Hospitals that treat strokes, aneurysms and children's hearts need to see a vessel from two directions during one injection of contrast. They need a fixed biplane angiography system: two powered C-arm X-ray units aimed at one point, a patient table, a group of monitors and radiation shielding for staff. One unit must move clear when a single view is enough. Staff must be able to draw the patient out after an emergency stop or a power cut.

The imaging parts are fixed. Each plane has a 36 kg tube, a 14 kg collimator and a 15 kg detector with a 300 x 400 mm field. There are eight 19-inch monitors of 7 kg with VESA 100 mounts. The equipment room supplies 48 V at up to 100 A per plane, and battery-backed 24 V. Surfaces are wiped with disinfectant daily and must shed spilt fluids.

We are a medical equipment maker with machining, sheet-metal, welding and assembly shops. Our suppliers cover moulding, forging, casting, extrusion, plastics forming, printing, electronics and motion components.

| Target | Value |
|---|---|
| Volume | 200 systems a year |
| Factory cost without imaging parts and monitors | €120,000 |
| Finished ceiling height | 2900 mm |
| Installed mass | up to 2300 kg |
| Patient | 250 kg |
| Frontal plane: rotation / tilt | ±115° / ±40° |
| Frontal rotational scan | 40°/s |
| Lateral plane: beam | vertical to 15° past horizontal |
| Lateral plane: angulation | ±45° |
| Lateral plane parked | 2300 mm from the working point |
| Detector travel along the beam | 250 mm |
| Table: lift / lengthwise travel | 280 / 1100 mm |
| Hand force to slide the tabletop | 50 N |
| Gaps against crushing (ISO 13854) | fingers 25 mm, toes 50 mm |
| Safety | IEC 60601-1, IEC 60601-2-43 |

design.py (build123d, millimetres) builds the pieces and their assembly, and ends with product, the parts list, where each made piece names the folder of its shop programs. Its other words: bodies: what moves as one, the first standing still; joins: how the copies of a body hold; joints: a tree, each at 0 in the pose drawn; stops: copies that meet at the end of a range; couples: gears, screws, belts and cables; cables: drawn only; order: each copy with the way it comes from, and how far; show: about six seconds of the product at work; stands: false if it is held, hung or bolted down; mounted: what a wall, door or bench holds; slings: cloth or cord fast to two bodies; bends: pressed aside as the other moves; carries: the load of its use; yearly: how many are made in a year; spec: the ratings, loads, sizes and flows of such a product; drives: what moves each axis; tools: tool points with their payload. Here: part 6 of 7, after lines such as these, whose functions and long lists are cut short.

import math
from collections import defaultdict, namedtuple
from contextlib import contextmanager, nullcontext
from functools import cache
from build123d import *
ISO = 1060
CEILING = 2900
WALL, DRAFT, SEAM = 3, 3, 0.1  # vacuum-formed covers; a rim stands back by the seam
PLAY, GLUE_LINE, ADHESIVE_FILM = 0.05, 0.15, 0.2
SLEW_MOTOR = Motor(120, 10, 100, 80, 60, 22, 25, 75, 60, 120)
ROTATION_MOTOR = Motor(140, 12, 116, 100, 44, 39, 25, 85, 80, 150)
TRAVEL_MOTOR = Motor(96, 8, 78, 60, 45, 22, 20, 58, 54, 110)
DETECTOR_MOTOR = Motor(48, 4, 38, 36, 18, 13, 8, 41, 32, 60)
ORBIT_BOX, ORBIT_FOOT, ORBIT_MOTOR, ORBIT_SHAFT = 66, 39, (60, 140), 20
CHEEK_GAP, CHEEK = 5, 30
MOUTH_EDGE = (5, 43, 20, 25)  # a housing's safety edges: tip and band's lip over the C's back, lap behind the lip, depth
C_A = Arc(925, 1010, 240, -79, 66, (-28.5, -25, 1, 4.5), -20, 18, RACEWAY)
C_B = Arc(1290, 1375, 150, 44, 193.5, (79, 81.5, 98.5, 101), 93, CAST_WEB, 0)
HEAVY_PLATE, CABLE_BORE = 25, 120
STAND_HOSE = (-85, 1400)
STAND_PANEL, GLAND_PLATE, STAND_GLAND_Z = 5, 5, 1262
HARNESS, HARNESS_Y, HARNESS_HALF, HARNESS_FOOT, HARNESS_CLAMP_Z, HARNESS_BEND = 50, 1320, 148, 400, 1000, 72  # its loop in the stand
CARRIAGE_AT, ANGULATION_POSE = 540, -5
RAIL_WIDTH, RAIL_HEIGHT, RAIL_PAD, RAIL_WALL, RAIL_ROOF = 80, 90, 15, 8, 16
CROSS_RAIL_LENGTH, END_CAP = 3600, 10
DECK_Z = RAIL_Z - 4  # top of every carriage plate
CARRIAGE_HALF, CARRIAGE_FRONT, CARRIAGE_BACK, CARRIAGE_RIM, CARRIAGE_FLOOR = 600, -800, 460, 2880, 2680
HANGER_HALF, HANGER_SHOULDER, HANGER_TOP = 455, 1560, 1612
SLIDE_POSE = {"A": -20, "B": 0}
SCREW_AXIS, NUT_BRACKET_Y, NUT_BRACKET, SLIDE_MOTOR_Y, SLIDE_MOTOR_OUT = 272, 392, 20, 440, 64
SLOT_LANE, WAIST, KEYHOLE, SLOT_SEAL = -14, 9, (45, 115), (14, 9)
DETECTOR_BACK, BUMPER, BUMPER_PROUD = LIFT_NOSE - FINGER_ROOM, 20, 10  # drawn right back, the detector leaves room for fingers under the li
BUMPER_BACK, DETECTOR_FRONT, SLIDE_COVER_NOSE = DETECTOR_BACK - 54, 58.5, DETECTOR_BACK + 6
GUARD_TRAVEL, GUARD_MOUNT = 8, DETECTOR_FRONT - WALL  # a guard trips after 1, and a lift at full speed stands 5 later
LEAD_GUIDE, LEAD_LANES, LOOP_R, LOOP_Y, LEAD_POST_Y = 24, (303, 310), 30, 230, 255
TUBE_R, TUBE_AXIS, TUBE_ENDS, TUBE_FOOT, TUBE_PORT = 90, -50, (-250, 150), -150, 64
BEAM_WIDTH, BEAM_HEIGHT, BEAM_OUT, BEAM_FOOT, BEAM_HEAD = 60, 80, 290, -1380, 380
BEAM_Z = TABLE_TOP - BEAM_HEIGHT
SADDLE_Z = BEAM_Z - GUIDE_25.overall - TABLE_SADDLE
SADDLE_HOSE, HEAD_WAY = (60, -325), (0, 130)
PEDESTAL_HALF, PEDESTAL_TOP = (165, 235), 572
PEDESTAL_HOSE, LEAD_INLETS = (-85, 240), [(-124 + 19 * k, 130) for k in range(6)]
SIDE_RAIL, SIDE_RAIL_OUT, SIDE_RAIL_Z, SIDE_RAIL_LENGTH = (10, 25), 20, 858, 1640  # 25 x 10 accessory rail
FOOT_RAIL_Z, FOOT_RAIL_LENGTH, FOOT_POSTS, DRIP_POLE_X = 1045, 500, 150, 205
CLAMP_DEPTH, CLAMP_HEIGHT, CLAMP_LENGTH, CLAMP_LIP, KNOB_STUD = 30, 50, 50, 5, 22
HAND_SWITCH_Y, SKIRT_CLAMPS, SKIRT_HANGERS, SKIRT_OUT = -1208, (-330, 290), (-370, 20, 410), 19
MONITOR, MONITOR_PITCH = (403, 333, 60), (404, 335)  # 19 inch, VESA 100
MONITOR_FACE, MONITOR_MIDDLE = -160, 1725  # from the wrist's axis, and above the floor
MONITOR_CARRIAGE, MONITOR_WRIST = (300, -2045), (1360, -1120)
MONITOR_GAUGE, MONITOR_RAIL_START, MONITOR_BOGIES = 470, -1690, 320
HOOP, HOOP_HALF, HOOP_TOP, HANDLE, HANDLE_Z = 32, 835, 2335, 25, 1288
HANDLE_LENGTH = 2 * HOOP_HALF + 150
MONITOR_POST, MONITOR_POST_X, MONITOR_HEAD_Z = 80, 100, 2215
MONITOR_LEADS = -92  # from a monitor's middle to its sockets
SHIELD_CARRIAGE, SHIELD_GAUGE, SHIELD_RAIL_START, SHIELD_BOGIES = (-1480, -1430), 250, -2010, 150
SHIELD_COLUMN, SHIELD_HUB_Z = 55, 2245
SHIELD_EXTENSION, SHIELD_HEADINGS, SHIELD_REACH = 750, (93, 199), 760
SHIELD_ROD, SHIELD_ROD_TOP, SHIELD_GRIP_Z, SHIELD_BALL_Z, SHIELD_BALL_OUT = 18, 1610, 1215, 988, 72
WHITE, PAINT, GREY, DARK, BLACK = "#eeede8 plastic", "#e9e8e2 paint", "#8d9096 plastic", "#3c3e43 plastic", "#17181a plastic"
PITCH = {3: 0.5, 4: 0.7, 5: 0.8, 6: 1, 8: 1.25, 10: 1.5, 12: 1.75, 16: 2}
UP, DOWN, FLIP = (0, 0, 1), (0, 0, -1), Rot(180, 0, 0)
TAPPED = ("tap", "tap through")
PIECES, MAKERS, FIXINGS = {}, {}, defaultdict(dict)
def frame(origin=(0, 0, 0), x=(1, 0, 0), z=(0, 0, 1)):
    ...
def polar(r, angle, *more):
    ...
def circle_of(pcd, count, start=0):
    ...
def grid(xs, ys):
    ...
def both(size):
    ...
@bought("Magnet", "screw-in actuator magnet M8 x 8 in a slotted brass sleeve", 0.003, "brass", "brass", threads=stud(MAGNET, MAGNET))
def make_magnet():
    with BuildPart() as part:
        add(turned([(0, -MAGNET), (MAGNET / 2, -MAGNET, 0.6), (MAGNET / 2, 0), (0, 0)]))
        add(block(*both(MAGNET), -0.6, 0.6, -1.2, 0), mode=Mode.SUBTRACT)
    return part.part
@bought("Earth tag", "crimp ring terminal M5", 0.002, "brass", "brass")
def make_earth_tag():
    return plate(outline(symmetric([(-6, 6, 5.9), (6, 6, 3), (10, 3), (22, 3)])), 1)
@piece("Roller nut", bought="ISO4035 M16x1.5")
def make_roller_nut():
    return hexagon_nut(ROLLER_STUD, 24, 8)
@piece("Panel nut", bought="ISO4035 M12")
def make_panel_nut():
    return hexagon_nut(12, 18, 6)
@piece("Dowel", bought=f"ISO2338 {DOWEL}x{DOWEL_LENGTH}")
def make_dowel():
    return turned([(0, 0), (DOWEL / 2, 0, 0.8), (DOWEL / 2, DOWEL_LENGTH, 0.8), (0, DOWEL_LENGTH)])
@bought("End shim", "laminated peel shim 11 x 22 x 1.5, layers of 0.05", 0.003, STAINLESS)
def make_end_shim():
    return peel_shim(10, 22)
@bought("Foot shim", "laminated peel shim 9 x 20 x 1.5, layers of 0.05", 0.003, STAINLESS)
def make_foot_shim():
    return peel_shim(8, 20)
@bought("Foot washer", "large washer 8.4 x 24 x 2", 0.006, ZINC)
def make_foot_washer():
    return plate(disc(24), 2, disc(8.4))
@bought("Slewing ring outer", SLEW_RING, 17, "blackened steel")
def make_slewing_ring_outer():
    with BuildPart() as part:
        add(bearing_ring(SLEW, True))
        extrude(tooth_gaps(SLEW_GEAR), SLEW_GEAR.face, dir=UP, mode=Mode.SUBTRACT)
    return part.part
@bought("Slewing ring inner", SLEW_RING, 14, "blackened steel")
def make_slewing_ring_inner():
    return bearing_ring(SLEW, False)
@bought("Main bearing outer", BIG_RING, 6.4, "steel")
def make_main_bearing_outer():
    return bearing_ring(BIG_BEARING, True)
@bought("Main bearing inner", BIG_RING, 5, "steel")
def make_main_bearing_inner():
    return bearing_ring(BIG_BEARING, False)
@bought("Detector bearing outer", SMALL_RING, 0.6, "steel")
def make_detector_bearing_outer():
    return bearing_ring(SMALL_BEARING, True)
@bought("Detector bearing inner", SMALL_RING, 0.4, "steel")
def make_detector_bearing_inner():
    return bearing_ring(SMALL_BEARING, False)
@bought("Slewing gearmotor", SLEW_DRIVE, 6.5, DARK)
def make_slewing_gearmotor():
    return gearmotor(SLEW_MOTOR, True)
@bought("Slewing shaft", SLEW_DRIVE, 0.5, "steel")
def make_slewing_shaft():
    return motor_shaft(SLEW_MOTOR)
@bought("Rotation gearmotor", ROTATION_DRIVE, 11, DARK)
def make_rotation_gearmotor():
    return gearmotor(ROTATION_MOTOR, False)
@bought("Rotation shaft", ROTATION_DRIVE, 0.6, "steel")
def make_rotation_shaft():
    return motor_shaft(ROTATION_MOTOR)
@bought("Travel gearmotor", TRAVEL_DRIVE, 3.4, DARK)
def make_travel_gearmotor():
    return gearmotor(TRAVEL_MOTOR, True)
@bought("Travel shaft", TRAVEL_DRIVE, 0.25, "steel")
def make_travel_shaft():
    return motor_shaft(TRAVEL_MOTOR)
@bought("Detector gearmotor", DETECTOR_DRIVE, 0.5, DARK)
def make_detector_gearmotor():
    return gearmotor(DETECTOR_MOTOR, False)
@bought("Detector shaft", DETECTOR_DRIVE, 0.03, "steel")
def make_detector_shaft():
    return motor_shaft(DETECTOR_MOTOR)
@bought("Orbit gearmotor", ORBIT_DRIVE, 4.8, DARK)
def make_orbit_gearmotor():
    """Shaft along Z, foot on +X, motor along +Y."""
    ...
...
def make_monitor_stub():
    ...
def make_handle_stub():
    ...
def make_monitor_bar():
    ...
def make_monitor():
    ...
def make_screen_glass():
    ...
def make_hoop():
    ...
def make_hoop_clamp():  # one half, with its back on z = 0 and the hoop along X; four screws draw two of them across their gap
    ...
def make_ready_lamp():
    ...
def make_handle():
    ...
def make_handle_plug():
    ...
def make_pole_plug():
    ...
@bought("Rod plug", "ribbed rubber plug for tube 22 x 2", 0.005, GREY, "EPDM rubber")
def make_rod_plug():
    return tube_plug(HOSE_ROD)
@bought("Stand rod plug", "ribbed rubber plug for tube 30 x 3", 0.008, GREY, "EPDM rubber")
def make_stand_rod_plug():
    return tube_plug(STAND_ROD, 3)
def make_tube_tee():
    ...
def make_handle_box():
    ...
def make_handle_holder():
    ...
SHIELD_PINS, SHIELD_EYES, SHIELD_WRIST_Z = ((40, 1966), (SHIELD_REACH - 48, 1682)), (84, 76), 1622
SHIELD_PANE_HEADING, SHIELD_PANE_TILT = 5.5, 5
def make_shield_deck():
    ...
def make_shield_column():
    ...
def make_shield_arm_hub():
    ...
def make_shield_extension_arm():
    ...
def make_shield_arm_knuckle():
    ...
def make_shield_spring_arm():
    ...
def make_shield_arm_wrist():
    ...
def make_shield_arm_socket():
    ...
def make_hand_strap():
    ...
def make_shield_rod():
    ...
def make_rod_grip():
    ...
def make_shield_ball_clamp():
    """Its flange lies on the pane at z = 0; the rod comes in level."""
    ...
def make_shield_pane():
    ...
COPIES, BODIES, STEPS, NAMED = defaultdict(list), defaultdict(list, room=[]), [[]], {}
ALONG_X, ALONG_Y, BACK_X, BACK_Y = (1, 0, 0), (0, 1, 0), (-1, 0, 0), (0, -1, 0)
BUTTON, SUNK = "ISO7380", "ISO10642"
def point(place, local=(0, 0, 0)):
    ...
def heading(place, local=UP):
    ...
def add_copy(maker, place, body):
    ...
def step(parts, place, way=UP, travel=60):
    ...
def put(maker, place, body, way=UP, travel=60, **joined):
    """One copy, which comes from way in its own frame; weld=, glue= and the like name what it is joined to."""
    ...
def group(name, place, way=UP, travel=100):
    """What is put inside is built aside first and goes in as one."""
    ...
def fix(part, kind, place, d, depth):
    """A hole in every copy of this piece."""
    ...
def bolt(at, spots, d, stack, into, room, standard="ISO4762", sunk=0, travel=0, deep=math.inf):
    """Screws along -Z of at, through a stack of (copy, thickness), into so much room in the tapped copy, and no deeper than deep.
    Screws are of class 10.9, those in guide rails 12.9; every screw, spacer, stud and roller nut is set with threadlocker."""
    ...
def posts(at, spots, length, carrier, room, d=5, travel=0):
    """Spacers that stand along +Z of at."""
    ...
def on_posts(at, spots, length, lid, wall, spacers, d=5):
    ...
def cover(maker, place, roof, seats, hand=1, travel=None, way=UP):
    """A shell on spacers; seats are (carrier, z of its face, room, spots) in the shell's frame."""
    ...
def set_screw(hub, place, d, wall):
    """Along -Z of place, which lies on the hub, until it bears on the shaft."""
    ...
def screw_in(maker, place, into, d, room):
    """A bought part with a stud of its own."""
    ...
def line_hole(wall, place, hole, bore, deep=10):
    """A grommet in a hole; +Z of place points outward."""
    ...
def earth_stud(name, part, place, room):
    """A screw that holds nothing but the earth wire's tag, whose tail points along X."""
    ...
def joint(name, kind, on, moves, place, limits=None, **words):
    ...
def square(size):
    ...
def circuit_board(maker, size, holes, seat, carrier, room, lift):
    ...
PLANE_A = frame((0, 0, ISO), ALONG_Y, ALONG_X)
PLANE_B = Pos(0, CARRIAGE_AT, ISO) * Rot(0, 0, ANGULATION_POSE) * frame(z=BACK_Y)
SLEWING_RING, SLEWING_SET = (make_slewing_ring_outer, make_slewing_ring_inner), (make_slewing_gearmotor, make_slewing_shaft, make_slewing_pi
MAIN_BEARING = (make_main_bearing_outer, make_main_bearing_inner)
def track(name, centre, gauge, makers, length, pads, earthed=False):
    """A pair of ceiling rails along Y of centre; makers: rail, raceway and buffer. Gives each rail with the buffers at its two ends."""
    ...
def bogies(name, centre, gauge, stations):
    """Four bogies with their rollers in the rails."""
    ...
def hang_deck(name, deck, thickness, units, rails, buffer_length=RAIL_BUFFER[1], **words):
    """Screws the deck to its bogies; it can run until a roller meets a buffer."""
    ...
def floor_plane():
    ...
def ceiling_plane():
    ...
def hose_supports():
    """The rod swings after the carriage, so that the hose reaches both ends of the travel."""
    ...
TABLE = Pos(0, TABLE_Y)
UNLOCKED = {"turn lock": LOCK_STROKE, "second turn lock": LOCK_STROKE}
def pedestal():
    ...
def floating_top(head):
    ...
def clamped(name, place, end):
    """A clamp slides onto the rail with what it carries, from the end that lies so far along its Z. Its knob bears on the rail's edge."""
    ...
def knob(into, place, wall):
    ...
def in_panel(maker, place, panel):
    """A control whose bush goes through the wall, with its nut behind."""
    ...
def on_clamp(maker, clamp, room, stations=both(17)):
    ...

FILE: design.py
def table_fittings(beams, board):
    for beam in beams:
        out = beam.place * frame((BEAM_WIDTH / 2, SIDE_RAIL_Z - BEAM_Z, 0), UP, ALONG_X)
        spots = grid(range(-750, 751, 250), [0])
        step([add_copy(make_rail_stand_off, out * Pos(*spot), "top") for spot in spots], out)
        rail = put(make_side_rail, beam.place * Pos(BEAM_WIDTH / 2 + SIDE_RAIL_OUT + SIDE_RAIL[0] / 2, SIDE_RAIL_Z - BEAM_Z), "top", ALONG_X)
        bolt(out * Pos(0, 0, SIDE_RAIL_OUT + SIDE_RAIL[0]), spots, 6, [(rail, SIDE_RAIL[0]), (None, SIDE_RAIL_OUT)], beam, 10, SUNK)
    side = TABLE * frame((-BEAM_OUT - SIDE_RAIL_OUT, 0, SIDE_RAIL_Z), BACK_X, ALONG_Y)
    flanks = [TABLE * frame((s * BEAM_OUT, BEAM_FOOT, SIDE_RAIL_Z), DOWN, (s, 0, 0)) * Pos(0, s * 18) for s in (-1, 1)]
    earth_stud("top", beams[0], Pos(0, 27) * flanks[0], 10)
    foot_end, head_end = ((BEAM_FOOT + BEAM_HEAD) / 2 + y for y in both(SIDE_RAIL_LENGTH / 2))

    controls = {"Stand": [(make_mushroom_handle, -90), (make_joystick, 90), (make_joystick, 0)], "Collimator": [(make_small_joystick, y) for y in both(26)],
                "Screen": [], "Float": [(make_mushroom_handle, 0)]}
    for name, (y, length) in MODULES.items():
        with clamped(f"{name} module", side * Pos(0, 0, y), foot_end - y) as clamp:
            shelf = on_clamp(MAKERS[f"{name} module shelf"], clamp, 19)
            desk, spots = shelf.place * DESK, [(30, 18 - length / 2), (MODULE_DEPTH - 22, length / 2 - 18)]
            fix(shelf, "plain", desk * Pos(SHELF_LEAD, 0), 12, SHELF)
            line_hole(shelf, desk * Pos(SHELF_LEAD, 0, -SHELF) * FLIP, 12, 9)
            spacers = posts(desk, spots, MODULE_HEIGHT - WALL, shelf, SHELF, 4)
            card = controls[name] and circuit_board(make_module_board, MODULE_BOARD, MODULE_BOARD_HOLES, desk * Pos(76, 0), shelf, SHELF, 8)
            with group(f"{name} module shell", desk):
                module = put(MAKERS[f"{name} module"], desk, "top")
                top, brow = desk * Pos(0, 0, MODULE_HEIGHT), desk * Pos(MODULE_DEPTH, 0) * Rot(0, -DRAFT, 0) * frame(x=ALONG_Y, z=ALONG_X)
                seats = [(maker, top * Pos(85, station)) for maker, station in controls[name]]
                seats += [(make_stop_button, brow * Pos(station, 18)) for station in (-85, 0, 85) if name == "Stand"]
                seats += [(make_pivot_key, top * Pos(140, -5))] * (name == "Float")
                NAMED[name] = desk, card, [in_panel(maker, place, module) for maker, place in seats]
                if name == "Stand":
                    NAMED["stand keys"] = put(make_key_pad, top * Pos(140, 0, GLUE_LINE) * Rot(0, 0, 90), "top", UP, 10, glue=module)
                    fix(module, "plain", NAMED["stand keys"].place * Pos(-10, 0), 5, WALL)
                if not seats:
                    fix(module, "plain", top * Pos(90, 0), 12, WALL)
                    NAMED["touch screen"] = put(make_touch_screen, top * Pos(90, 0), "top", glue=module)
            on_posts(desk, spots, MODULE_HEIGHT - WALL, module, WALL, spacers, 4)
    with clamped("hand switch", side * Pos(0, 0, HAND_SWITCH_Y), foot_end - HAND_SWITCH_Y) as clamp:
        NAMED["hand switch"] = on_clamp(make_hand_switch, clamp, 30, stations=[0])
    for beam, flank in zip(beams, flanks):
        screw_in(make_rail_lever, flank, beam, 6, 10)

    outward = frame((CLAMP_DEPTH, 0, 0), UP, ALONG_X)
    clamps = []
    for y in SKIRT_CLAMPS:
        with clamped(f"skirt clamp {len(clamps) + 1}", side * Pos(0, 0, y), head_end - y) as clamp:
            clamps.append((clamp.place * outward, posts(clamp.place * outward, grid(both(10), [-13]), SKIRT_OUT, clamp, 20)))
    bar_back = CLAMP_DEPTH + SKIRT_OUT
    bar = put(make_skirt_bar, side * Pos(bar_back + SKIRT_BAR[0] / 2, 0, (SKIRT_ENDS[0] + SKIRT_ENDS[2]) / 2), "top", ALONG_X)
    for at, spacers in clamps:
        on_posts(at, grid(both(10), [-13]), SKIRT_OUT, bar, SKIRT_BAR[0], spacers)
    sheet = TABLE * frame((-BEAM_OUT - SIDE_RAIL_OUT - bar_back - SKIRT_BAR[0], 0, 0), ALONG_Y, ALONG_X)  # +Z points at the table

    def layer(depth):
        return sheet * Pos(0, 0, -SKIRT_HANGER - depth)

    hangers = {y: put(make_skirt_hanger, layer(0) * Pos(y, 0), "top", DOWN) for y in (*SKIRT_HANGERS, *SKIRT_BOW)}
    for y, hanger in hangers.items():
        bolt(layer(0) * FLIP, [(y, -SIDE_RAIL_Z)], 5, [(hanger, SKIRT_HANGER)], bar, SKIRT_BAR[0], BUTTON)
    band = put(make_skirt_band, layer(SKIRT_THICK), "top", DOWN)
    put(make_skirt_panel, band.place, "top", DOWN, sew=band)
    wing = put(make_skirt_wing, band.place, "top", DOWN)
    flap = put(make_skirt_flap, layer(2 * SKIRT_THICK), "top", DOWN)
    bow = put(make_flap_bow, layer(4 + 2 * SKIRT_THICK), "top", DOWN)
    for y, hanger in hangers.items():
        stack = [(bow, 4), (flap, SKIRT_THICK), (wing, SKIRT_THICK)] if y in SKIRT_BOW else [(band, SKIRT_THICK)]
        bolt(stack[0][0].place * FLIP, [(y, 70 - SKIRT_TOP)], 5, stack, hanger, SKIRT_HANGER + 1, BUTTON)

    uprights = [put(make_foot_post, board.place * Pos(x, 0, 15), "top") for x in both(FOOT_POSTS)]
    rail = put(make_foot_rail, board.place * frame((0, FOOT_RAIL_Z, 25 + SIDE_RAIL[0] / 2), UP, BACK_X), "top", ALONG_X)
    for upright in uprights:
        bolt(upright.place * Pos(0, 0, 10), grid([0], (BEAM_Z + 38, BEAM_Z + 68)), 6, [(upright, 10)], board, 15, BUTTON)
        bolt(upright.place * Pos(0, 0, 10 + SIDE_RAIL[0]), [(0, FOOT_RAIL_Z)], 6, [(rail, SIDE_RAIL[0])], upright, 10, SUNK)
    with clamped("pole holder", rail.place * Pos(SIDE_RAIL[0] / 2, 0, -DRIP_POLE_X) * Rot(0, 0, 180), DRIP_POLE_X - FOOT_RAIL_LENGTH / 2) as clamp:
        holder = on_clamp(make_pole_holder, clamp, 36)
    socket = holder.place * frame((DRIP_OUT, -30, 0), ALONG_X, BACK_Y)
    fix(holder, "seat", socket, DRIP_POLE + 0.5, 58)
    with group("drip pole", socket):
        pole = put(make_drip_pole, socket * Pos(-0.25, 0, -58), "top")
        foot = pole.place * Pos(0, 0, 28 - FOOT_RAIL_Z)
        for turn in range(45, 360, 90):
            put(make_drip_hook, foot * Pos(0, 0, DRIP_TOP - 6) * Rot(0, 0, turn), "top", ALONG_X, weld=pole)
        put(make_pole_plug, foot * Pos(0, 0, DRIP_TOP), "top", UP, 20, press=pole)
        for z in DRIP_COLLARS[::-1]:
            put(make_pole_collar, foot * Pos(0, 0, z), "top", DOWN, z - FOOT_RAIL_Z + 70, clamp=pole)
        put(make_pole_plug, pole.place * FLIP, "top", UP, 20, press=pole)
    knob(holder, holder.place * frame((2 * DRIP_OUT + 4, 0, 0), ALONG_Y, ALONG_X), DRIP_OUT + 4.25 - DRIP_POLE / 2)


# ---------------------------------------------------------------- Monitors and shield
def cross_track(name, carriage, start, gauge, reach, earthed=False):
    """Rails along x with four bogies."""
    rails = track(name, Pos(start + CROSS_RAIL_LENGTH / 2, carriage[1]) * Rot(0, 0, -90), gauge, (make_cross_rail, make_cross_rail_raceway, make_rail_buffer), CROSS_RAIL_LENGTH, 3, earthed)
    centre = Pos(*carriage) * Rot(0, 0, -90)
    return rails, bogies(f"{name} carriage", centre, gauge, both(reach)), centre


def drag_brake(deck, gauge):
    """It bears on the first rail and keeps the carriage where the hand leaves it."""
    brake = put(make_drag_brake, deck.place * Pos(RAIL_WIDTH / 2 - gauge / 2, 70, LIGHT_DECK) * Rot(0, 0, 180), deck.body)
    bolt(brake.place * Pos(0, 0, -LIGHT_DECK) * FLIP, grid([-28], both(10)), 6, [(deck, LIGHT_DECK)], brake, 30)
    return brake


def arm_hinges(name, place, pins, parts, limits):
    """The two level hinges of a spring arm, between three parts."""
    for word, (x, z), on, moves, span in zip(("lift", "wrist"), pins, parts, parts[1:], (limits, [-angle for angle in limits[::-1]])):
        joint(f"{name} {word}", "hinge", on.body, moves.body, place * frame((x, 0, z), ALONG_X, BACK_Y), span, holds_by=[on.name, moves.name])


def monitors():
    rails, units, centre = cross_track("monitor", MONITOR_CARRIAGE, MONITOR_RAIL_START, MONITOR_GAUGE, MONITOR_BOGIES, earthed=True)
    wrist, shoulder = Pos(*MONITOR_WRIST), Pos(*MONITOR_CARRIAGE) * Rot(0, 0, MONITOR_HEADING)
    links = ((make_monitor_arm_shoulder, "monitor shoulder"), (make_monitor_spring_arm, "monitor arm"), (make_monitor_arm_wrist, "monitor hand"))
    with group("monitor deck", centre, DOWN):  # the arm is screwed on before the deck goes up
        deck = put(make_monitor_deck, centre * Pos(0, 0, LIGHT_DECK_Z), "monitor carriage")
        brake = drag_brake(deck, MONITOR_GAUGE)
        earth_stud("monitor deck", deck, centre * Pos(100, -MONITOR_SLEEVE, DECK_Z) * Rot(0, 0, 180), LIGHT_DECK)
        flange, *arm, pin = step([add_copy(make_monitor_arm_flange, centre, deck.body), *(add_copy(maker, shoulder, body) for maker, body in links),
                                  add_copy(make_monitor_arm_pin, wrist, "monitors")], centre, DOWN)
        bolt(centre * Pos(0, 0, DECK_Z), circle_of(130, 6), 12, [(deck, LIGHT_DECK)], flange, 34)
    hang_deck("monitor travel", deck, LIGHT_DECK, units, rails, holds_by=[brake.name, rails[0][0].name], after={"monitor swing": -131, "monitor turn": 41})
    for maker, hand in ((make_monitor_carriage_cover_right, -1), (make_monitor_carriage_cover_left, 1)):
        lid = cover(maker, centre * Pos(0, 0, DECK_Z) * FLIP, DECK_Z - MONITOR_TRAY_FLOOR, [(deck, LIGHT_DECK, LIGHT_DECK, grid(both(165), (110, 260)))], hand, 400, (0, hand, 0))
    line_hole(lid, lid.place * Pos(0, MONITOR_SLEEVE, DECK_Z - MONITOR_TRAY_FLOOR), 52, 45)
    joint("monitor swing", "hinge", deck.body, arm[0].body, centre, (-190, 110), holds_by=[flange.name, arm[0].name], after={"monitor travel": 1150, **UNLOCKED, "table turn": -60})
    arm_hinges("monitor", shoulder, MONITOR_PINS, arm, (-12, 8))
    joint("monitor turn", "hinge", arm[2].body, pin.body, wrist, both(165), holds_by=[arm[2].name, pin.name])

    rows = [MONITOR_MIDDLE + z for z in both(MONITOR_PITCH[1] / 2)]
    with group("monitor frame", wrist, DOWN, 100):
        head = put(make_monitor_head_plate, wrist * Pos(0, 0, MONITOR_HEAD_Z), pin.body)
        post = put(make_monitor_post, head.place * Pos(MONITOR_POST_X, 0) * FLIP, pin.body, weld=head)
        bars, way = [], wrist * frame((MONITOR_POST_X - MONITOR_POST / 2, 0, HANDLE_Z), UP, BACK_X)
        fix(post, "plain", way, 25, 4)
        for maker, z in ((make_handle_stub, HANDLE_Z), *((make_monitor_stub, z) for z in rows)):
            stub = put(maker, wrist * frame((MONITOR_POST_X - MONITOR_POST / 2, 0, z), ALONG_Y, BACK_X), pin.body, weld=post)
            if z in rows:
                bars.append(put(make_monitor_bar, wrist * frame((MONITOR_BACK, 0, z), ALONG_Y, ALONG_X), pin.body, DOWN, weld=stub))
        line_hole(head, head.place * Pos(MONITOR_POST_X, 0, LIGHT_DECK), 52, 45)
        earth_stud("monitor", head, head.place * Pos(62, -48, LIGHT_DECK), LIGHT_DECK)
        for z, side in grid(rows, (-1, 1)):
            way = wrist * frame((MONITOR_POST_X, side * MONITOR_POST / 2, z + MONITOR_LEADS), UP, (0, side, 0))
            fix(post, "plain", way, 25, 4)
            line_hole(post, way, 25, 21)
        cover(make_monitor_head_cover, wrist * Pos(0, 0, HEAD_SEAM), HEAD_COVER, [(head, MONITOR_HEAD_Z + LIGHT_DECK - HEAD_SEAM, LIGHT_DECK, grid([130], both(45)))])
        seats = [(bar, put(make_hoop_clamp, bar.place * Pos(side * HOOP_HALF, 0, MONITOR_BAR[0]) * Rot(0, 0, 90), pin.body)) for bar, side in grid(bars, (-1, 1))]
        with group("hoop", wrist, ALONG_X, 300):
            hoop = put(make_hoop, wrist, pin.body)
            for side in (-1, 1):  # a lamp's leads run down inside the leg
                put(make_ready_lamp, wrist * Pos(HOOP_X, side * HOOP_HALF, LAMP_Z), pin.body, DOWN, LAMP_Z + LAMP[1] - HANDLE_Z, glue=hoop)
                for z in LAMP_WAYS:
                    fix(hoop, "plain", wrist * frame((HOOP_X + HOOP / 2, side * HOOP_HALF, z), UP, ALONG_X), 6, 3)
        for bar, seat in seats:
            back, half = seat.place * Pos(0, 0, 2 * HOOP_CLAMP[0]), HOOP_CLAMP[0] - HOOP_CLAMP_GAP / 2
            cap = put(make_hoop_clamp, back * FLIP, pin.body, DOWN)
            bolt(back, grid(both(25), both(24)), 6, [(cap, half), (None, HOOP_CLAMP_GAP), (seat, half)], bar, MONITOR_BAR[0])
        with group("handle", wrist, DOWN):
            level = wrist * Pos(HOOP_X, 0, HANDLE_Z)
            handle = put(make_handle, level * frame((0, -HANDLE_LENGTH / 2, 0), ALONG_X, ALONG_Y), pin.body)
            put(make_handle_box, level, pin.body, ALONG_Y, HANDLE_LENGTH / 2 + 90, clamp=handle)
            put(make_handle_holder, level * Pos(0, HOLDER_Y), pin.body, ALONG_Y, HANDLE_LENGTH / 2 - HOLDER_Y + 50, clamp=handle)
            for side in (-1, 1):
                put(make_tube_tee, level * Pos(0, side * HOOP_HALF), pin.body, (0, side, 0), 120, clamp=(handle, hoop))
                put(make_handle_plug, level * frame((0, side * HANDLE_LENGTH / 2, 0), ALONG_X, (0, side, 0)), pin.body, UP, 20, press=handle)
    STEPS[-1][-1] = {"put": ["@monitor frame"], "path": [[0, 0, -50], [-260, 0, 0]]}  # the hoop passes in front of the arm's flange
    bolt(head.place * FLIP, circle_of(80, 4, 45), 10, [(head, LIGHT_DECK)], pin, 26)
    for maker, hand in ((make_monitor_head_tray_right, 1), (make_monitor_head_tray_left, -1)):
        cover(maker, wrist * Pos(0, 0, HEAD_SEAM) * FLIP, HEAD_TRAY, [(head, HEAD_SEAM - MONITOR_HEAD_Z, LIGHT_DECK, grid((-45, 35), [48]))], hand, 100, (0, hand, 0))
    for bar, column in grid(bars, range(4)):
        at = bar.place * Pos((column - 1.5) * MONITOR_PITCH[0], 0)
        screen = put(make_monitor, at * Rot(0, 180, 0), pin.body)
        bolt(at * Pos(0, 0, MONITOR_BAR[0]), square(100), 4, [(bar, MONITOR_BAR[0])], screen, 25)  # VESA 100
        NAMED.setdefault("screens", []).append(screen)
        put(make_screen_glass, screen.place * Pos(0, 0, MONITOR[2] - 4), pin.body, UP, 10, glue=screen)


def shield():
    rails, units, centre = cross_track("shield", SHIELD_CARRIAGE, SHIELD_RAIL_START, SHIELD_GAUGE, SHIELD_BOGIES)
    with group("shield column", centre, DOWN):
        deck = put(make_shield_deck, centre * Pos(0, 0, LIGHT_DECK_Z), "shield carriage")
        column = put(make_shield_column, centre * Pos(0, 0, SHIELD_HUB_Z - 90), deck.body, DOWN, weld=deck)
        brake = drag_brake(deck, SHIELD_GAUGE)
    hang_deck("shield travel", deck, LIGHT_DECK, units, rails, holds_by=[brake.name, rails[0][0].name],
              after={**UNLOCKED, "table turn": 75, "monitor travel": 1150, "monitor swing": -41, "shield swing": 177, "shield elbow": -106})
    shoulder = Pos(*SHIELD_CARRIAGE) * Rot(0, 0, SHIELD_HEADINGS[0])
    elbow = shoulder * Pos(SHIELD_EXTENSION, 0) * Rot(0, 0, SHIELD_HEADINGS[1] - SHIELD_HEADINGS[0])
    hanging = elbow * Pos(SHIELD_REACH, 0) * Rot(0, 0, SHIELD_PANE_HEADING - SHIELD_HEADINGS[1])
    links = ((make_shield_arm_knuckle, "shield knuckle"), (make_shield_spring_arm, "shield arm"), (make_shield_arm_wrist, "shield hand"))
    hub, extension, *arm, socket = step([add_copy(make_shield_arm_hub, shoulder, deck.body), add_copy(make_shield_extension_arm, shoulder, "shield extension"),
                                         *(add_copy(maker, elbow, body) for maker, body in links), add_copy(make_shield_arm_socket, hanging, "shield")], centre, DOWN, 100)
    wall = 40 - SHIELD_COLUMN / 2  # the arm hangs on a cross screw, and a set screw takes up its play
    bolt(shoulder * frame((0, 40, SHIELD_HUB_Z - 45), UP, ALONG_Y), [(0, 0)], 8, [(hub, wall), (column, SHIELD_COLUMN)], hub, wall, SUNK)
    set_screw(hub, shoulder * frame((-40, 0, SHIELD_HUB_Z - 20), UP, BACK_X), 8, wall)
    screw_in(make_hand_strap, Pos(*SHIELD_CARRIAGE, 1998) * Rot(0, 0, -20) * FLIP, hub, 8, 60)
    joint("shield swing", "hinge", deck.body, extension.body, shoulder, both(180), holds_by=[hub.name, extension.name], after={"shield travel": -250})
    joint("shield elbow", "hinge", extension.body, arm[0].body, elbow, (-250, 40), holds_by=[extension.name, arm[0].name])
    arm_hinges("shield", elbow, SHIELD_PINS, arm, (-25, 55))
    joint("shield turn", "hinge", arm[2].body, socket.body, hanging, both(165), holds_by=[arm[2].name, socket.name])

    with group("shield rod", hanging, DOWN, 120):
        bar = put(make_shield_rod, hanging, socket.body)
        put(make_rod_grip, hanging * Pos(0, 0, SHIELD_GRIP_Z) * Rot(0, 0, -40), bar.body, UP, 420, clamp=bar)
    bolt(hanging * frame((-32, 0, SHIELD_ROD_TOP - 18), UP, BACK_X), [(0, 0)], 6, [(socket, 32 - SHIELD_ROD / 2)], bar, SHIELD_ROD, SUNK)
    flat = hanging * frame((SHIELD_BALL_OUT + 16, 0, SHIELD_BALL_Z), ALONG_Y, ALONG_X)
    with group("shield pane", flat):
        ball = put(make_shield_ball_clamp, flat * Rot(SHIELD_PANE_TILT, 0, 0) * Pos(0, 0, 9), bar.body, clamp=bar)
        pane = put(make_shield_pane, ball.place, bar.body)
        bolt(pane.place * Pos(0, 0, 12), circle_of(72, 3, 90), 5, [(pane, 12)], ball, 8, BUTTON)


floor_plane()
ceiling_plane()
hose_supports()
table_fittings(*floating_top(pedestal()))
monitors()
shield()

for piece_name, words in PIECES.items():  # the tapped holes of bought units
    taps = [hole for hole in FIXINGS[piece_name].values() if hole.kind in TAPPED and "bought" in words]
    if taps:
        words["threads"] = [*words.get("threads", []), *({"male": False, "d": h.d, "pitch": PITCH[h.d], "from": point(h.place), "to": point(h.place, (0, 0, -h.depth))} for h in taps)]


def copies(name):
    return [copy.place * MAKERS[name]() for copy in COPIES[name]]


# ---------------------------------------------------------------- Hoses and cables
CABLES, WORLD = [], Location()
HOSE, LEAD, HIGH_VOLTAGE = "#80848c plastic", "#dedcd2 plastic", "#9a9c9f rubber"
MOTOR_LEAD, SUPPLY, RETURN, SIGNAL = "#d9741c plastic", "#b3261e plastic", "#1f2022 plastic", "#6f4f9a plastic"
EARTH, COOLANT = "#9db52c plastic", "#2f6fb5 rubber"
HOUSING_MOUTH, HANGER_MOUTH = (c.width / 2 + CHEEK_GAP + GLAND_DROP[c] + SMALL_GLAND_FLANGE for c in (C_A, C_B))
STAND_MOUTH, LIFT_MOUTH = STAND_GLAND_Z + SMALL_GLAND_FLANGE, {"A": LIFT_GLAND_Z["A"] + SMALL_GLAND_FLANGE, "B": -LIFT_GLAND_Z["B"] - 4}
FEED_CORE, BRANCH_CORE = 10, 5  # across: single cores of 25 mm2 behind a fuse of 100 A, and of 6 mm2 behind one of 25 A
HYBRID = {750: 14, 400: 12, 200: 10, 30: 6}  # a motor's watts: its lead, with phases of 4, 2.5, 1.5 and 0.34 mm2
POLES = ((1, SUPPLY), (-1, RETURN))
BOARD_SUPPLY, BOARD_BUS, BOARD_LINK, BOARD_MODULES = (-58, -22), (-58, 10), (-32.5, 42), grid((-48, -22, 22, 46), [-42])  # the interface board's terminals
BOARD_STOP, BOARD_HAND, BOARD_GUARDS = (16, 42), (36, 42), (50, 42)
BOARD_LIMITS, BOARD_BRAKES, BOARD_LOCK = grid([58], (28, 14)), (58, -6), (58, -27)
MODULE_LEAD, MODULE_STICKS, MODULE_HANDLE, MODULE_KEYS = (28, 0), grid([-14], (22, -22)), (12, 22), (11, -22)  # the module board's


def via(body, place, *spots):
    return [(body, Vector(point(place, spot))) for spot in spots]


def lay(d, finish, nodes):
    CABLES.append({"d": d, "finish": finish, "through": [[body, [round(v, 2) for v in spot], [round(v, 4) for v in way.normalized()]] for body, spot, way in nodes]})


def hose(d, finish, start, end, *runs):
    """Hangs in a smooth curve through its points; start and end are its headings there, and a ring gives it its own."""
    nodes = [node for run in runs for node in run]
    ways = [(b[1] - a[1]).normalized() + (c[1] - b[1]).normalized() for a, b, c in zip(nodes, nodes[1:], nodes[2:])]
    lay(d, finish, [(*node, way)[:3] for node, way in zip(nodes, (Vector(start), *ways, Vector(end)))])


def cable(d, finish, *runs):
    """Laid straight from corner to corner, with bends of up to four diameters' radius unless a corner has its own."""
    nodes = [node[:2] for run in runs for node in run]
    radii = [node[2] if len(node) > 2 else 4 * d for run in runs for node in run]
    legs = [b[1] - a[1] for a, b in zip(nodes, nodes[1:])]
    wanted = [0, *(r * math.tan(math.radians(a.get_angle(b)) / 2) for r, a, b in zip(radii[1:], legs, legs[1:])), 0]
    shares = [min(1, 0.99 * leg.length / (a + b or 1)) for leg, a, b in zip(legs, wanted, wanted[1:])]
    laid = [(*nodes[0], legs[0])]
    for k, (body, corner) in enumerate(nodes[1:-1], 1):
        reach = wanted[k] * min(shares[k - 1:k + 1])
        laid += [(body, corner - legs[k - 1].normalized() * reach, legs[k - 1]), (body, corner + legs[k].normalized() * reach, legs[k])]
    laid.append((*nodes[-1], legs[-1]))
    lay(d, finish, [node for k, node in enumerate(laid) if k in (0, len(laid) - 1) or min((node[1] - laid[j][1]).length for j in (k - 1, -1)) > 3])


def wide(r, run):
    """Gives the corners of a run their bend radius."""
    return [(*node, r) for node in run]


def in_gland(gland, floor=SMALL_GLAND_FLANGE):
    """A hose's end on the floor of its gland, and its way out."""
    return [(*node, Vector(heading(gland.place))) for node in via(gland.body, gland.place, (0, 0, floor), (0, 0, 45))]


def into(run):
    """The same run, taken the other way."""
    return [(body, spot, -way) for body, spot, way in run[::-1]]


def plug(part, tip, way, out):
    """The last straight run into a socket."""
    return via(part.body, part.place, Vector(tip) + Vector(way) * out, tip)


def amplifier(box, socket, out, aside=0, pole=0):
    """Out of its supply (-1) or bus (0) socket, or along it out of the motor's plug (1)."""
    if socket > 0:
        return plug(box, (58, 0, AMPLIFIER_TOP + 1), ALONG_X, out)[::-1]
    return plug(box, (40 * socket + aside, 3 * pole, AMPLIFIER_TOP), UP, out)[::-1]


def motor_plug(motor, size, right_angle, out):
    along, side = 0.65 * size.length, size.motor / 2 + 8
    if right_angle:
        return plug(motor[0], (size.box / 2 + along, side, -size.box / 2 - 2), ALONG_Y, out)
    return plug(motor[0], (side, 0, -size.foot - size.box - along), ALONG_X, out)


def orbit_plug(name):
    return plug(NAMED[f"{name} orbit"][0], (0, ORBIT_BOX / 2 + 0.65 * ORBIT_MOTOR[1], ORBIT_MOTOR[0] / 2 + 8), UP, 40)


def terminal(card, spot, out):
    return plug(card, (*spot, BOARD[2]), UP, out)


def switch_plug(name, end, out=16):
    return plug(NAMED[name], (20 * end, 0, 5), (end, 0, 0), out)


def supply(connector, row, out, aside=0):
    """Into the connector: 48 V from the cabinet (1) and on to the amplifiers (-1), or 24 V (0)."""
    return plug(connector, (20 * row, aside, 30), UP, out)


def feed_amplifiers(boxes, fuses, connector, *onward):
    """Two cores to the fuse block and two from there to each amplifier; the bus runs from one to the next."""
    for pole, finish in POLES:
        cable(FEED_CORE, finish, supply(connector, -1, 46 + 5 * pole, 6 * pole)[::-1], via(fuses.body, fuses.place, *((x, y, z + 5 * pole) for x, y, z in onward)),
              plug(fuses, (6 * pole, -56, FUSE_BLOCK_TOP), UP, 42 + 5 * pole))
        for k, box in enumerate(boxes):
            cable(BRANCH_CORE, finish, plug(fuses, (0, 20 * k - 36 + 3 * pole, FUSE_BLOCK_TOP), UP, 43)[::-1], amplifier(box, -1, 19, 0, pole)[::-1])
    for a, b in zip(boxes, boxes[1:]):
        cable(5, SIGNAL, amplifier(a, 0, 20, 7), amplifier(b, 0, 20, -7)[::-1])


def earth_plug(name, out=20, rise=0):
    tag = NAMED[f"{name} earth"]
    return via(tag.body, tag.place, (22 + out, 0, 3 + rise), (22, 0, 3))


def outer_hoses():
    inlet, elbow = (Pos(x, CARRIAGE_AT + y, CARRIAGE_FLOOR - ELBOW_DROP) for x, y in (HOSE_INLET, HOSE_ELBOW))
    outlets = [via("room", Pos(*at, CEILING - OUTLET_DROP), (0, 0, 10)) for at in OUTLETS]
    rings, stand_rings = ([[(*node, Vector(heading(ring.place))) for node in via(ring.body, ring.place, (0, 0, -5), (0, 0, 35))] for ring in NAMED[name]] for name in ("rings", "stand rings"))
    hose(80, HOSE, DOWN, ALONG_X, outlets[0], *rings, via("hose rod", WORLD, (-1262, -470, 2578), (-1135, -545, 2520), (-965, -480, 2462)),
         via("carriage", WORLD, (-785, -300, 2485), (-610, -180, 2560)), via("carriage", inlet, (-88, 0, 0)))
    hose(70, HOSE, BACK_X, heading(PLANE_B, DOWN), via("carriage", elbow, (-43, 0, 0)), via("carriage", WORLD, (-15, -120, 2525)),
         via("hanger", WORLD, (-140, -25, 2525), (-185, 140, 2570)), into(in_gland(NAMED["hanger gland"])))
    hose(80, HOSE, heading(PLANE_B, BACK_X), heading(NAMED["ceiling nose"]), in_gland(NAMED["band gland"], 4), via("hanger", WORLD, (-740, 590, 2385), (-1140, 620, 2100)),
         via("ceiling C", WORLD, (-1440, 615, 1655), (-1600, 675, 965), (-1630, 540, 540), (-1485, 350, 460), (-1260, 315, 605)), into(in_gland(NAMED["ceiling lift gland"], 4)))
    hose(70, HOSE, DOWN, DOWN, outlets[1], via("room", WORLD, (1150, 2975, 2520), (985, 2940, 2260), (750, 2860, 2085)), *stand_rings, via("room", WORLD, (545, 1430, 1945), (425, 1255, 1640)),
         via("stand", WORLD, (0, 1365, 1468)), into(in_gland(NAMED["stand gland"])))
    hose(70, HOSE, ALONG_X, BACK_X, in_gland(NAMED["housing gland"]), via("housing", WORLD, (395, 1015, 865), (345, 805, 635)),
         via("floor C", WORLD, (230, 620, 900), (200, 690, 1375), (320, 450, 1670)), into(in_gland(NAMED["floor lift gland"])))
    shoulder = Pos(*MONITOR_CARRIAGE) * Rot(0, 0, MONITOR_HEADING)
    hose(45, "#e6e0da plastic", DOWN, heading(shoulder, ALONG_X), via("monitor carriage", Pos(*MONITOR_CARRIAGE), (-MONITOR_SLEEVE, 0, MONITOR_TRAY_FLOOR + 5)),
         via("monitor carriage", WORLD, (-75, -2105, 2590)), via("monitor shoulder", WORLD, (-110, -2195, 2375), (10, -2215, 2310)), via("monitor shoulder", shoulder, (-108, 0, 2465)))
    hose(70, "#a8432c plastic", BACK_Y, UP, via("pedestal", TABLE, (PEDESTAL_HOSE[0], 10 - PEDESTAL_HALF[1], PEDESTAL_HOSE[1]), (-20, -570, 155), (30, -705, 245)),
         via("saddle", TABLE, (65, -725, 400), (62, -625, 525), (60, -440, 600), (*SADDLE_HOSE, SADDLE_Z + 12)))


def module_leads():
    """Each hangs in a loop and comes back to the pedestal, like the earth wire of the top's frame."""
    for name in MODULES:
        desk, card, controls = NAMED[name]
        mouth, sticks = desk * Pos(SHELF_LEAD, 0), iter(MODULE_STICKS)
        starts = [plug(part, (0, 0, -10), DOWN, 12)[::-1] for part in controls if "Stop" in part.piece]
        starts.append(terminal(card, MODULE_LEAD, 12)[::-1] if card else plug(NAMED["touch screen"], (0, 0, 0), DOWN, 12)[::-1])
        for k, start in enumerate(starts):
            cable(2, SIGNAL, start, via("top", mouth * Pos(*polar(3, 90 * k)), (0, 0, 21), (0, 0, -2)))
        for part in (part for part in controls if "Stop" not in part.piece):
            spot = next(sticks) if "oystick" in part.piece else MODULE_HANDLE if "handle" in part.piece else MODULE_KEYS
            cable(2, SIGNAL, plug(part, (0, 0, -10), DOWN, 8)[::-1], terminal(card, spot, 12))
    cable(2, SIGNAL, plug(NAMED["stand keys"], (-10, 0, 0), DOWN, 14)[::-1], terminal(NAMED["Stand"][1], MODULE_KEYS, 16))
    tag = NAMED["top earth"]
    starts = [NAMED[name][0] * Pos(SHELF_LEAD, 0) for name in MODULES] + [NAMED["hand switch"].place * frame((25, -28, 0), ALONG_X, ALONG_Y), tag.place * frame((22, 0, 4), UP, BACK_X)]
    for start, (inlet, level), (d, finish) in zip(starts, LEAD_INLETS, [(9, LEAD)] * 5 + [(6, EARTH)]):
        x, y, _ = start.position - TABLE.position
        hose(d, finish, heading(start, DOWN), ALONG_Y, via("top", start, (0, 0, 0)), via("top", TABLE, (x + 10 * (d > 6), y, 480)),
             via("pedestal", TABLE, (x + 50, y - 70, 70), ((x + inlet) / 2 + 60, y / 2 - 390, 20), (inlet, -420, level - 50), (inlet, -290, level), (inlet, 10 - PEDESTAL_HALF[1], level)))


def guard_leads(name):
    """The break contacts lie in series, in two cores of the detector's and the collimator's leads."""
    panel, (tube, base) = NAMED[f"{name} panel"], NAMED[f"{name} tube"]
    for x, y in DETECTOR_MOUNTS:
        cable(2, SIGNAL, via(panel.body, panel.place, (x - math.copysign(7, x), y, 8), (0.7 * x, y, 8), (0.7 * x, math.copysign(PANEL[1], y), 8)))
    cable(2, SIGNAL, via(panel.body, panel.place, *((0, y, z) for y, z in ((190.5, -GUARD_TRAVEL - 1), (190.5, 9), (PANEL[1], 9)))))
    for mount in NAMED[f"{name} collimator guard"]:
        x, y, _ = (base.place.inverse() * mount.place).position
        way = math.copysign(1, y)
        cable(2, SIGNAL, plug(mount, (0, 7 * way, 8), (0, way, 0), 9)[::-1], via(base.body, base.place, (x, y + 16 * way, COLLIMATOR_BASE)))
    for k, sensor in enumerate(NAMED[f"{name} collimator guard sensors"]):
        cable(2, SIGNAL, plug(sensor, (70, -60, 1), BACK_Y, 20)[::-1], via(base.body, base.place * Rot(0, 0, 90 * k), (135 - 15 * (k % 2), -70, 10), (120 - 20 * (k % 2), -70, 10)))

    def to_base(side):
        """Along the tube's flank and up through its cover."""
        return [*via(tube.body, tube.place, (55, 135 * side, -60), (140, 110 * side, 20), (140, 4 * side, 46)), *plug(base, (120, 4 * side, 10), ALONG_X, 20)]

    *flanks, nose = NAMED[f"{name} tube sensors"]
    for sensor, foot, side in zip(flanks, NAMED[f"{name} foot sensors"][::-1], (-1, 1)):
        cable(2, SIGNAL, plug(sensor, (0, 0, SENSOR_FOIL), UP, 20)[::-1], to_base(side))
        cable(2, SIGNAL, plug(foot, (20, 0, 5), ALONG_X, 10)[::-1], via(tube.body, tube.place, (55, 135 * side, -200)), to_base(side))
    cable(2, SIGNAL, plug(nose, (-30, 0, SENSOR_FOIL), UP, 14)[::-1], via(tube.body, tube.place, (-255, 115, -80)), to_base(1))
    if name == "ceiling":
        cable(2, SIGNAL, plug(NAMED["arm sensor"], (10 - ARM_SENSOR[0] / 2, 0, SENSOR_FOIL), UP, 40)[::-1], via(tube.body, tube.place, (170, 0, -150), (170, 100, -130)), to_base(1)[1:])

def c_cables(name, letter, plane, c, inward, to_motor, to_chain, to_c, to_tube):
    """From the gland in the lift cover to both motors and the detector, and through the C's middle cell to tube and collimator."""
    nose, fixed, body, mouth = NAMED[f"{name} nose"], f"{name} C", f"{name} slide", LIFT_MOUTH[letter]
    slide, (w, u), (tube, base) = nose * Pos(0, SLIDE_POSE[letter]), LIFT_HOSE[letter], NAMED[f"{name} tube"]

    def enter(du, dw, z, onward):
        return via(fixed, nose, (u + du, w + dw, mouth), (u + du, w + dw, z + inward), *((*spot[:2], z if len(spot) < 3 else spot[2]) for spot in onward))

    def loop(x):
        """Both leads roll in a small chain across the slide, under the web and beside the screw. Its foot goes from 200 down to 29 with the longer stroke."""
        return wide(LOOP_R, via(fixed, nose, *((x, LOOP_Y - LOOP_R, z) for z in (SLOT_LANE - 2 * LOOP_R, SLOT_LANE))))

    cable(HYBRID[200], MOTOR_LEAD, enter(16, 0, 0, to_motor[0]), plug(NAMED[f"{name} lift"][0], Vector(SLIDE_SOCKET[0], 0, SLIDE_SOCKET[1]) + Vector(to_motor[1]), Vector(to_motor[1]).normalized(), 36))
    ends = ((HYBRID[30], MOTOR_LEAD, [*via(body, slide, (140, 220, 0)), *motor_plug(NAMED[f"{name} turn"], DETECTOR_MOTOR, False, 40)]),
            (6, SIGNAL, [*via(body, slide, (95, 185, SLOT_LANE), (0, 95, 0), (0, 35, 0)), *via(f"{name} detector", slide, (0, BUMPER_BACK - BUMPER - 12, 0))]))
    outer, middle = SLOT_LANE - 2 * LOOP_R, sum(LEAD_LANES) / 2
    for k, (lane, (d, finish, end)) in enumerate(zip(LEAD_LANES, ends)):
        level = NUT_BRACKET_Y + NUT_BRACKET + LEAD_GUIDE - 10 + 6.5 * k
        cable(d, finish, enter(6 * k - 8, -16, SLOT_LANE, to_chain), via(fixed, nose, (lane, to_chain[-1][1], outer)), loop(lane), via(body, slide, (lane, level, SLOT_LANE), (144 - 6 * k, level, SLOT_LANE)), end)
    cable(9, BLACK, via(fixed, nose, (middle, LEAD_POST_Y, outer)), loop(middle), via(body, slide, (middle, NUT_BRACKET_Y + NUT_BRACKET / 2, SLOT_LANE)))  # the chain
    for pad, quarter in NAMED[f"{name} keys"]:
        cable(3, SIGNAL, plug(pad, (-10, 0, 0), DOWN, 30)[::-1], via(pad.body, quarter, (100, 80, 21), (100, 80, -BUMPER)))
    guard_leads(name)
    chamber = NAMED[f"{name} chamber"]
    cable(2, SIGNAL, via(chamber.body, chamber.place, (70, 0, 7), (85, 0, 7), (85, 0, 0)))
    hand, sense = tube_hand(tube, plane), round(Vector(heading(nose)).dot(Vector(heading(plane))))
    kinds = ((16, HIGH_VOLTAGE, 11), (9, COOLANT, -2), (7, MOTOR_LEAD, -12))
    runs = [(*((5, EARTH, -12) if k == 5 else kinds[k // 2]), math.copysign(8, -y * hand), plug(tube, (TUBE_ENDS[1], y, TUBE_AXIS + z), ALONG_X, 100 - z * 0.8 * (z > 0)))
            for k, (_, y, z) in enumerate(TUBE_SOCKETS)]
    runs.append((5, SIGNAL, -12, 0, [*via(fixed, tube.place, (185, 0, 10), (140, 0, 40)), *plug(base, (120, 0, 10), ALONG_X, 20)]))
    for d, finish, out, z, end in runs:
        r, count = track_radius(c) + out, 12
        inside = [polar(r + 6, c.end - 4 - k * (c.end - c.start - 8) / count, z) for k in range(count + 1)]
        cable(d, finish, enter(-out / 2, 2 * z * sense, z * sense, to_c(out)), via(fixed, plane, (*off_end(c, c.end, r, 52), z), *inside, *((*spot, z) for spot in to_tube(r))), end)


def tube_hand(tube, plane):
    return -round(Vector(heading(tube.place, ALONG_Y)).dot(Vector(heading(plane))))


def floor_cables():
    boxes, card, connector, fuses = NAMED["floor electrics"]
    feed_amplifiers(boxes, fuses, connector, (200, -135, 76), (0, -135, 76))

    def feed(dx, dy, drop=55):
        return via("stand", Pos(STAND_HOSE[0] + dx, STAND_HOSE[1] + dy), (0, 0, STAND_MOUTH), (0, 0, STAND_MOUTH - drop))

    def harness(n, b, top=1175):
        """From its clamp the bundle hangs in a loop through both gussets and up to the rotation's axis, held nowhere, so that 2 m of it share the twist:
        65 deg a metre. n is a lead's place toward the loop's outside, b toward the back."""
        x, y, z = HARNESS_HALF + n, HARNESS_Y + b, ISO + n
        return [*via("stand", WORLD, (-x, y, top)), *wide(x, via("stand", WORLD, (-x, y, HARNESS_FOOT - n), (x, y, HARNESS_FOOT - n))), *wide(HARNESS_BEND + n, via("stand", WORLD, (x, y, z))),
                *wide(HARNESS_BEND + b, via("stand", WORLD, (-b, y, z))), *via("housing", WORLD, (-b, HOUSING_HOSE[0] + b, z))]

    def mouth(n, b):
        return via("housing", WORLD, (HOUSING_MOUTH, HOUSING_HOSE[0] + b, ISO + n))

    def forward(n, y, *before):
        """Over the panel's top to the clamp."""
        return via("stand", WORLD, *((x, y, 1175) for x in (*before, -HARNESS_HALF - n)))

    for pole, finish in POLES:
        cable(FEED_CORE, finish, feed(6 * pole - 12, 18, 45), via("stand", WORLD, (6 * pole - 116, 1502, 1180)), supply(connector, 1, 47, 6 * pole))
    cable(6, SUPPLY, feed(-24, 4), via("stand", WORLD, (-126, 1520, 1170)), supply(connector, 0, 66, -6))
    cable(6, SUPPLY, supply(connector, 0, 32, 6)[::-1], terminal(card, BOARD_SUPPLY, 50))
    cable(5, EARTH, feed(-24, -10), earth_plug("stand", 50, 4))
    cable(5, EARTH, earth_plug("stand", 73, 8)[::-1], harness(-8, 13), earth_plug("housing", 25, 14))
    cable(8, SIGNAL, feed(14, 18), via("stand", WORLD, (-30, 1490, 1150)), terminal(card, BOARD_LINK, 56))
    cable(5, SIGNAL, amplifier(boxes[-1], 0, 42, 7), via("stand", WORLD, (75, 1530, 900)), terminal(card, BOARD_BUS, 70))
    cable(HYBRID[400], MOTOR_LEAD, amplifier(boxes[4], 1, 42), via("stand", WORLD, (176, 1462, 800), (150, 1450, 560), (98, 1410, 400), (98, 1410, 236), (250, 1423, 236)),
          motor_plug(NAMED["swivel"], SLEW_MOTOR, True, 44))
    cable(HYBRID[750], MOTOR_LEAD, amplifier(boxes[2], 1, 29), motor_plug(NAMED["rotation"], ROTATION_MOTOR, False, 29))
    cable(24, HIGH_VOLTAGE, feed(-8, -12, 36), harness(0, 0, 1100), mouth(0, 0))
    for box, watts, n, b in ((boxes[0], 400, -18, 0), (boxes[1], 200, 17, 0), (boxes[3], 30, 0, -15)):
        end = [*via("housing", PLANE_A, (1040, -130, 78)), *orbit_plug("floor")] if box is boxes[0] else mouth(n, b)
        cable(HYBRID[watts], MOTOR_LEAD, amplifier(box, 1, 50), via("stand", WORLD, (-HARNESS_HALF - n, 1500, 1020)), forward(n, 1500), harness(n, b), end)
    for spot, n, b in ((BOARD_GUARDS, 10, 11), (BOARD_MODULES[3], 2, 15)):
        cable(4, SIGNAL, terminal(card, spot, 30)[::-1], forward(n, 1470, -20), harness(n, b), mouth(n, b))
    cable(4, SIGNAL, terminal(card, BOARD_LIMITS[0], 36)[::-1], forward(-9, 1475, -20), harness(-9, -12), via("housing", PLANE_A, (1040, -130, -92), (975, -385, -92), (925, -457, -92)), switch_plug("floor switch", 1, 17))
    for edge, onward in zip(NAMED["mouth edges"], ([(1030, -455, 100), (1085, -300, 108), (1050, -60, 108)], [])):
        side = round(heading(edge.place)[0])
        cable(2, SIGNAL, plug(edge, (8, MOUTH_EDGE[3], 100 * side), ALONG_Y, 20)[::-1], via("housing", PLANE_A, *onward, (HOUSING_HOSE[0] - 14, 12 * side, 100)), mouth(12 * side, -14))
    c_cables("floor", "A", PLANE_A, C_A, 40, ([(345, 225, 19), (363, 285, 19)], (0, 0, -10)), [(350, 190, 10), (352, 215, -74), (352, 290, -74)], lambda out: [(338 - out / 2, 205)],
             lambda r: [off_end(C_A, C_A.start, r, 44), (146, -880), (250, -880)])


def ceiling_cables():
    boxes, card, connector, fuses = NAMED["ceiling electrics"]
    feed_amplifiers(boxes, fuses, connector)
    centre, low, ceiling = Pos(0, CARRIAGE_AT), CARRIAGE_FLOOR - ELBOW_DROP, DECK_Z - HEAVY_PLATE

    def under(*spots):
        """x, y and the drop below the deck."""
        return via("carriage", centre, *((x, y, ceiling - drop) for x, y, drop in spots))

    def fitting(at, dx, dy, drop):
        return via("carriage", centre * Pos(at[0], at[1] + dy), (-88 if at is HOSE_INLET else -43, 0, low - dx), (dx, 0, low - dx), (dx, 0, ceiling - drop))

    def hanger_mouth(dx, dy, z=0):
        return via("hanger", PLANE_B * Pos(HANGER_HOSE[0] + dx, HANGER_HOSE[1] + dy), (0, 0, HANGER_MOUTH), (0, 0, z))

    for pole, finish in POLES:
        cable(FEED_CORE, finish, fitting(HOSE_INLET, 6 * pole - 4, 20, 35), under((6 * pole - 304, 6 * pole - 480, 74)), supply(connector, 1, 46, 6 * pole))
    cable(6, SUPPLY, fitting(HOSE_INLET, 14, 22, 40), under((-280, -500, 56)), supply(connector, 0, 28, -6))
    cable(8, SIGNAL, fitting(HOSE_INLET, 18, 12, 45), under((-180, -645, 45), (222, -645, 45)), terminal(card, BOARD_LINK, 36))
    cable(6, SUPPLY, supply(connector, 0, 25, 6)[::-1], under((-140, -596, 55), (120, -596, 55)), terminal(card, BOARD_SUPPLY, 40))
    cable(5, EARTH, fitting(HOSE_INLET, -22, 2, 20), under((-200, -670, 12)), earth_plug("carriage", 50, 2))
    cable(5, EARTH, earth_plug("carriage", 40, 5)[::-1], under((210, -655, 12), (278, -655, 12)), fitting(HOSE_ELBOW, -22, 4, 30)[::-1])
    cable(5, EARTH, hanger_mouth(8, 10, 30), earth_plug("hanger", 25, 4))
    cable(5, SIGNAL, amplifier(boxes[-1], 0, 20, 7), terminal(card, BOARD_BUS, 60))
    cable(4, SIGNAL, switch_plug("carriage switch", -1)[::-1], under((-400, -300, -45), (-330, -388, -45), (-330, -388, 30), (150, -388, 30)), terminal(card, BOARD_LIMITS[0], 24))
    for k, spot in enumerate((BOARD_LIMITS[1], BOARD_GUARDS, BOARD_MODULES[3])):
        cable(4, SIGNAL, terminal(card, spot, 44 - 5 * k)[::-1], under((322 - 7 * k, -470, 56 - 5 * k)), fitting(HOSE_ELBOW, 22 - 7 * k, 4, 56 - 5 * k)[::-1])
    cable(20, HIGH_VOLTAGE, fitting(HOSE_INLET, 0, -14, 16), under((100, -735, 16)), fitting(HOSE_ELBOW, 12, -18, 16)[::-1])
    cable(HYBRID[400], MOTOR_LEAD, amplifier(boxes[3], 1, 48), under((325, -400, 45), (325, -410, -67), (118, -410, -67)), motor_plug(NAMED["angulation"], SLEW_MOTOR, True, 44))
    cable(HYBRID[200], MOTOR_LEAD, amplifier(boxes[4], 1, 60), under((215, -310, 45), (315, -270, 32)), motor_plug(NAMED["travel"], TRAVEL_MOTOR, True, 70))
    for k, (box, watts) in enumerate(zip(boxes, (400, 200, 30))):
        x, drop, out = HOSE_ELBOW[0] + 12 - 12 * k, 40 + 7 * k, 46 - 12 * k
        cable(HYBRID[watts], MOTOR_LEAD, amplifier(box, 1, out), under((120, out - 412, 76), (195, out - 412, drop + 16), (x, out - 490, drop)), fitting(HOSE_ELBOW, x - HOSE_ELBOW[0], 18, drop)[::-1])
    cable(HYBRID[400], MOTOR_LEAD, hanger_mouth(-20, 14, 66), via("hanger", PLANE_B, (-280, 1556, 60)), orbit_plug("ceiling"))
    cable(4, SIGNAL, hanger_mouth(-12, 26, -64), via("hanger", PLANE_B, (-185, 1554, -64), (-185, 1490, -64), (215, 1490, -64)), switch_plug("ceiling switch", 1, 30))
    cable(18, HIGH_VOLTAGE, hanger_mouth(-2, 22), via("hanger", PLANE_B, (-230, 1562, 0), (-370, BAND_HOSE, 0), (-2 - HANGER_HALF, BAND_HOSE, 0)))
    c_cables("ceiling", "B", PLANE_B, C_B, 0, ([(407, 460)], (8, 0, 0)), [(392, 499), (410, 295), (385, 290, -74)], lambda out: [(368, 595)],
             lambda r: [off_end(C_B, C_B.start, r, 36), (970, 520), (830, 340)])
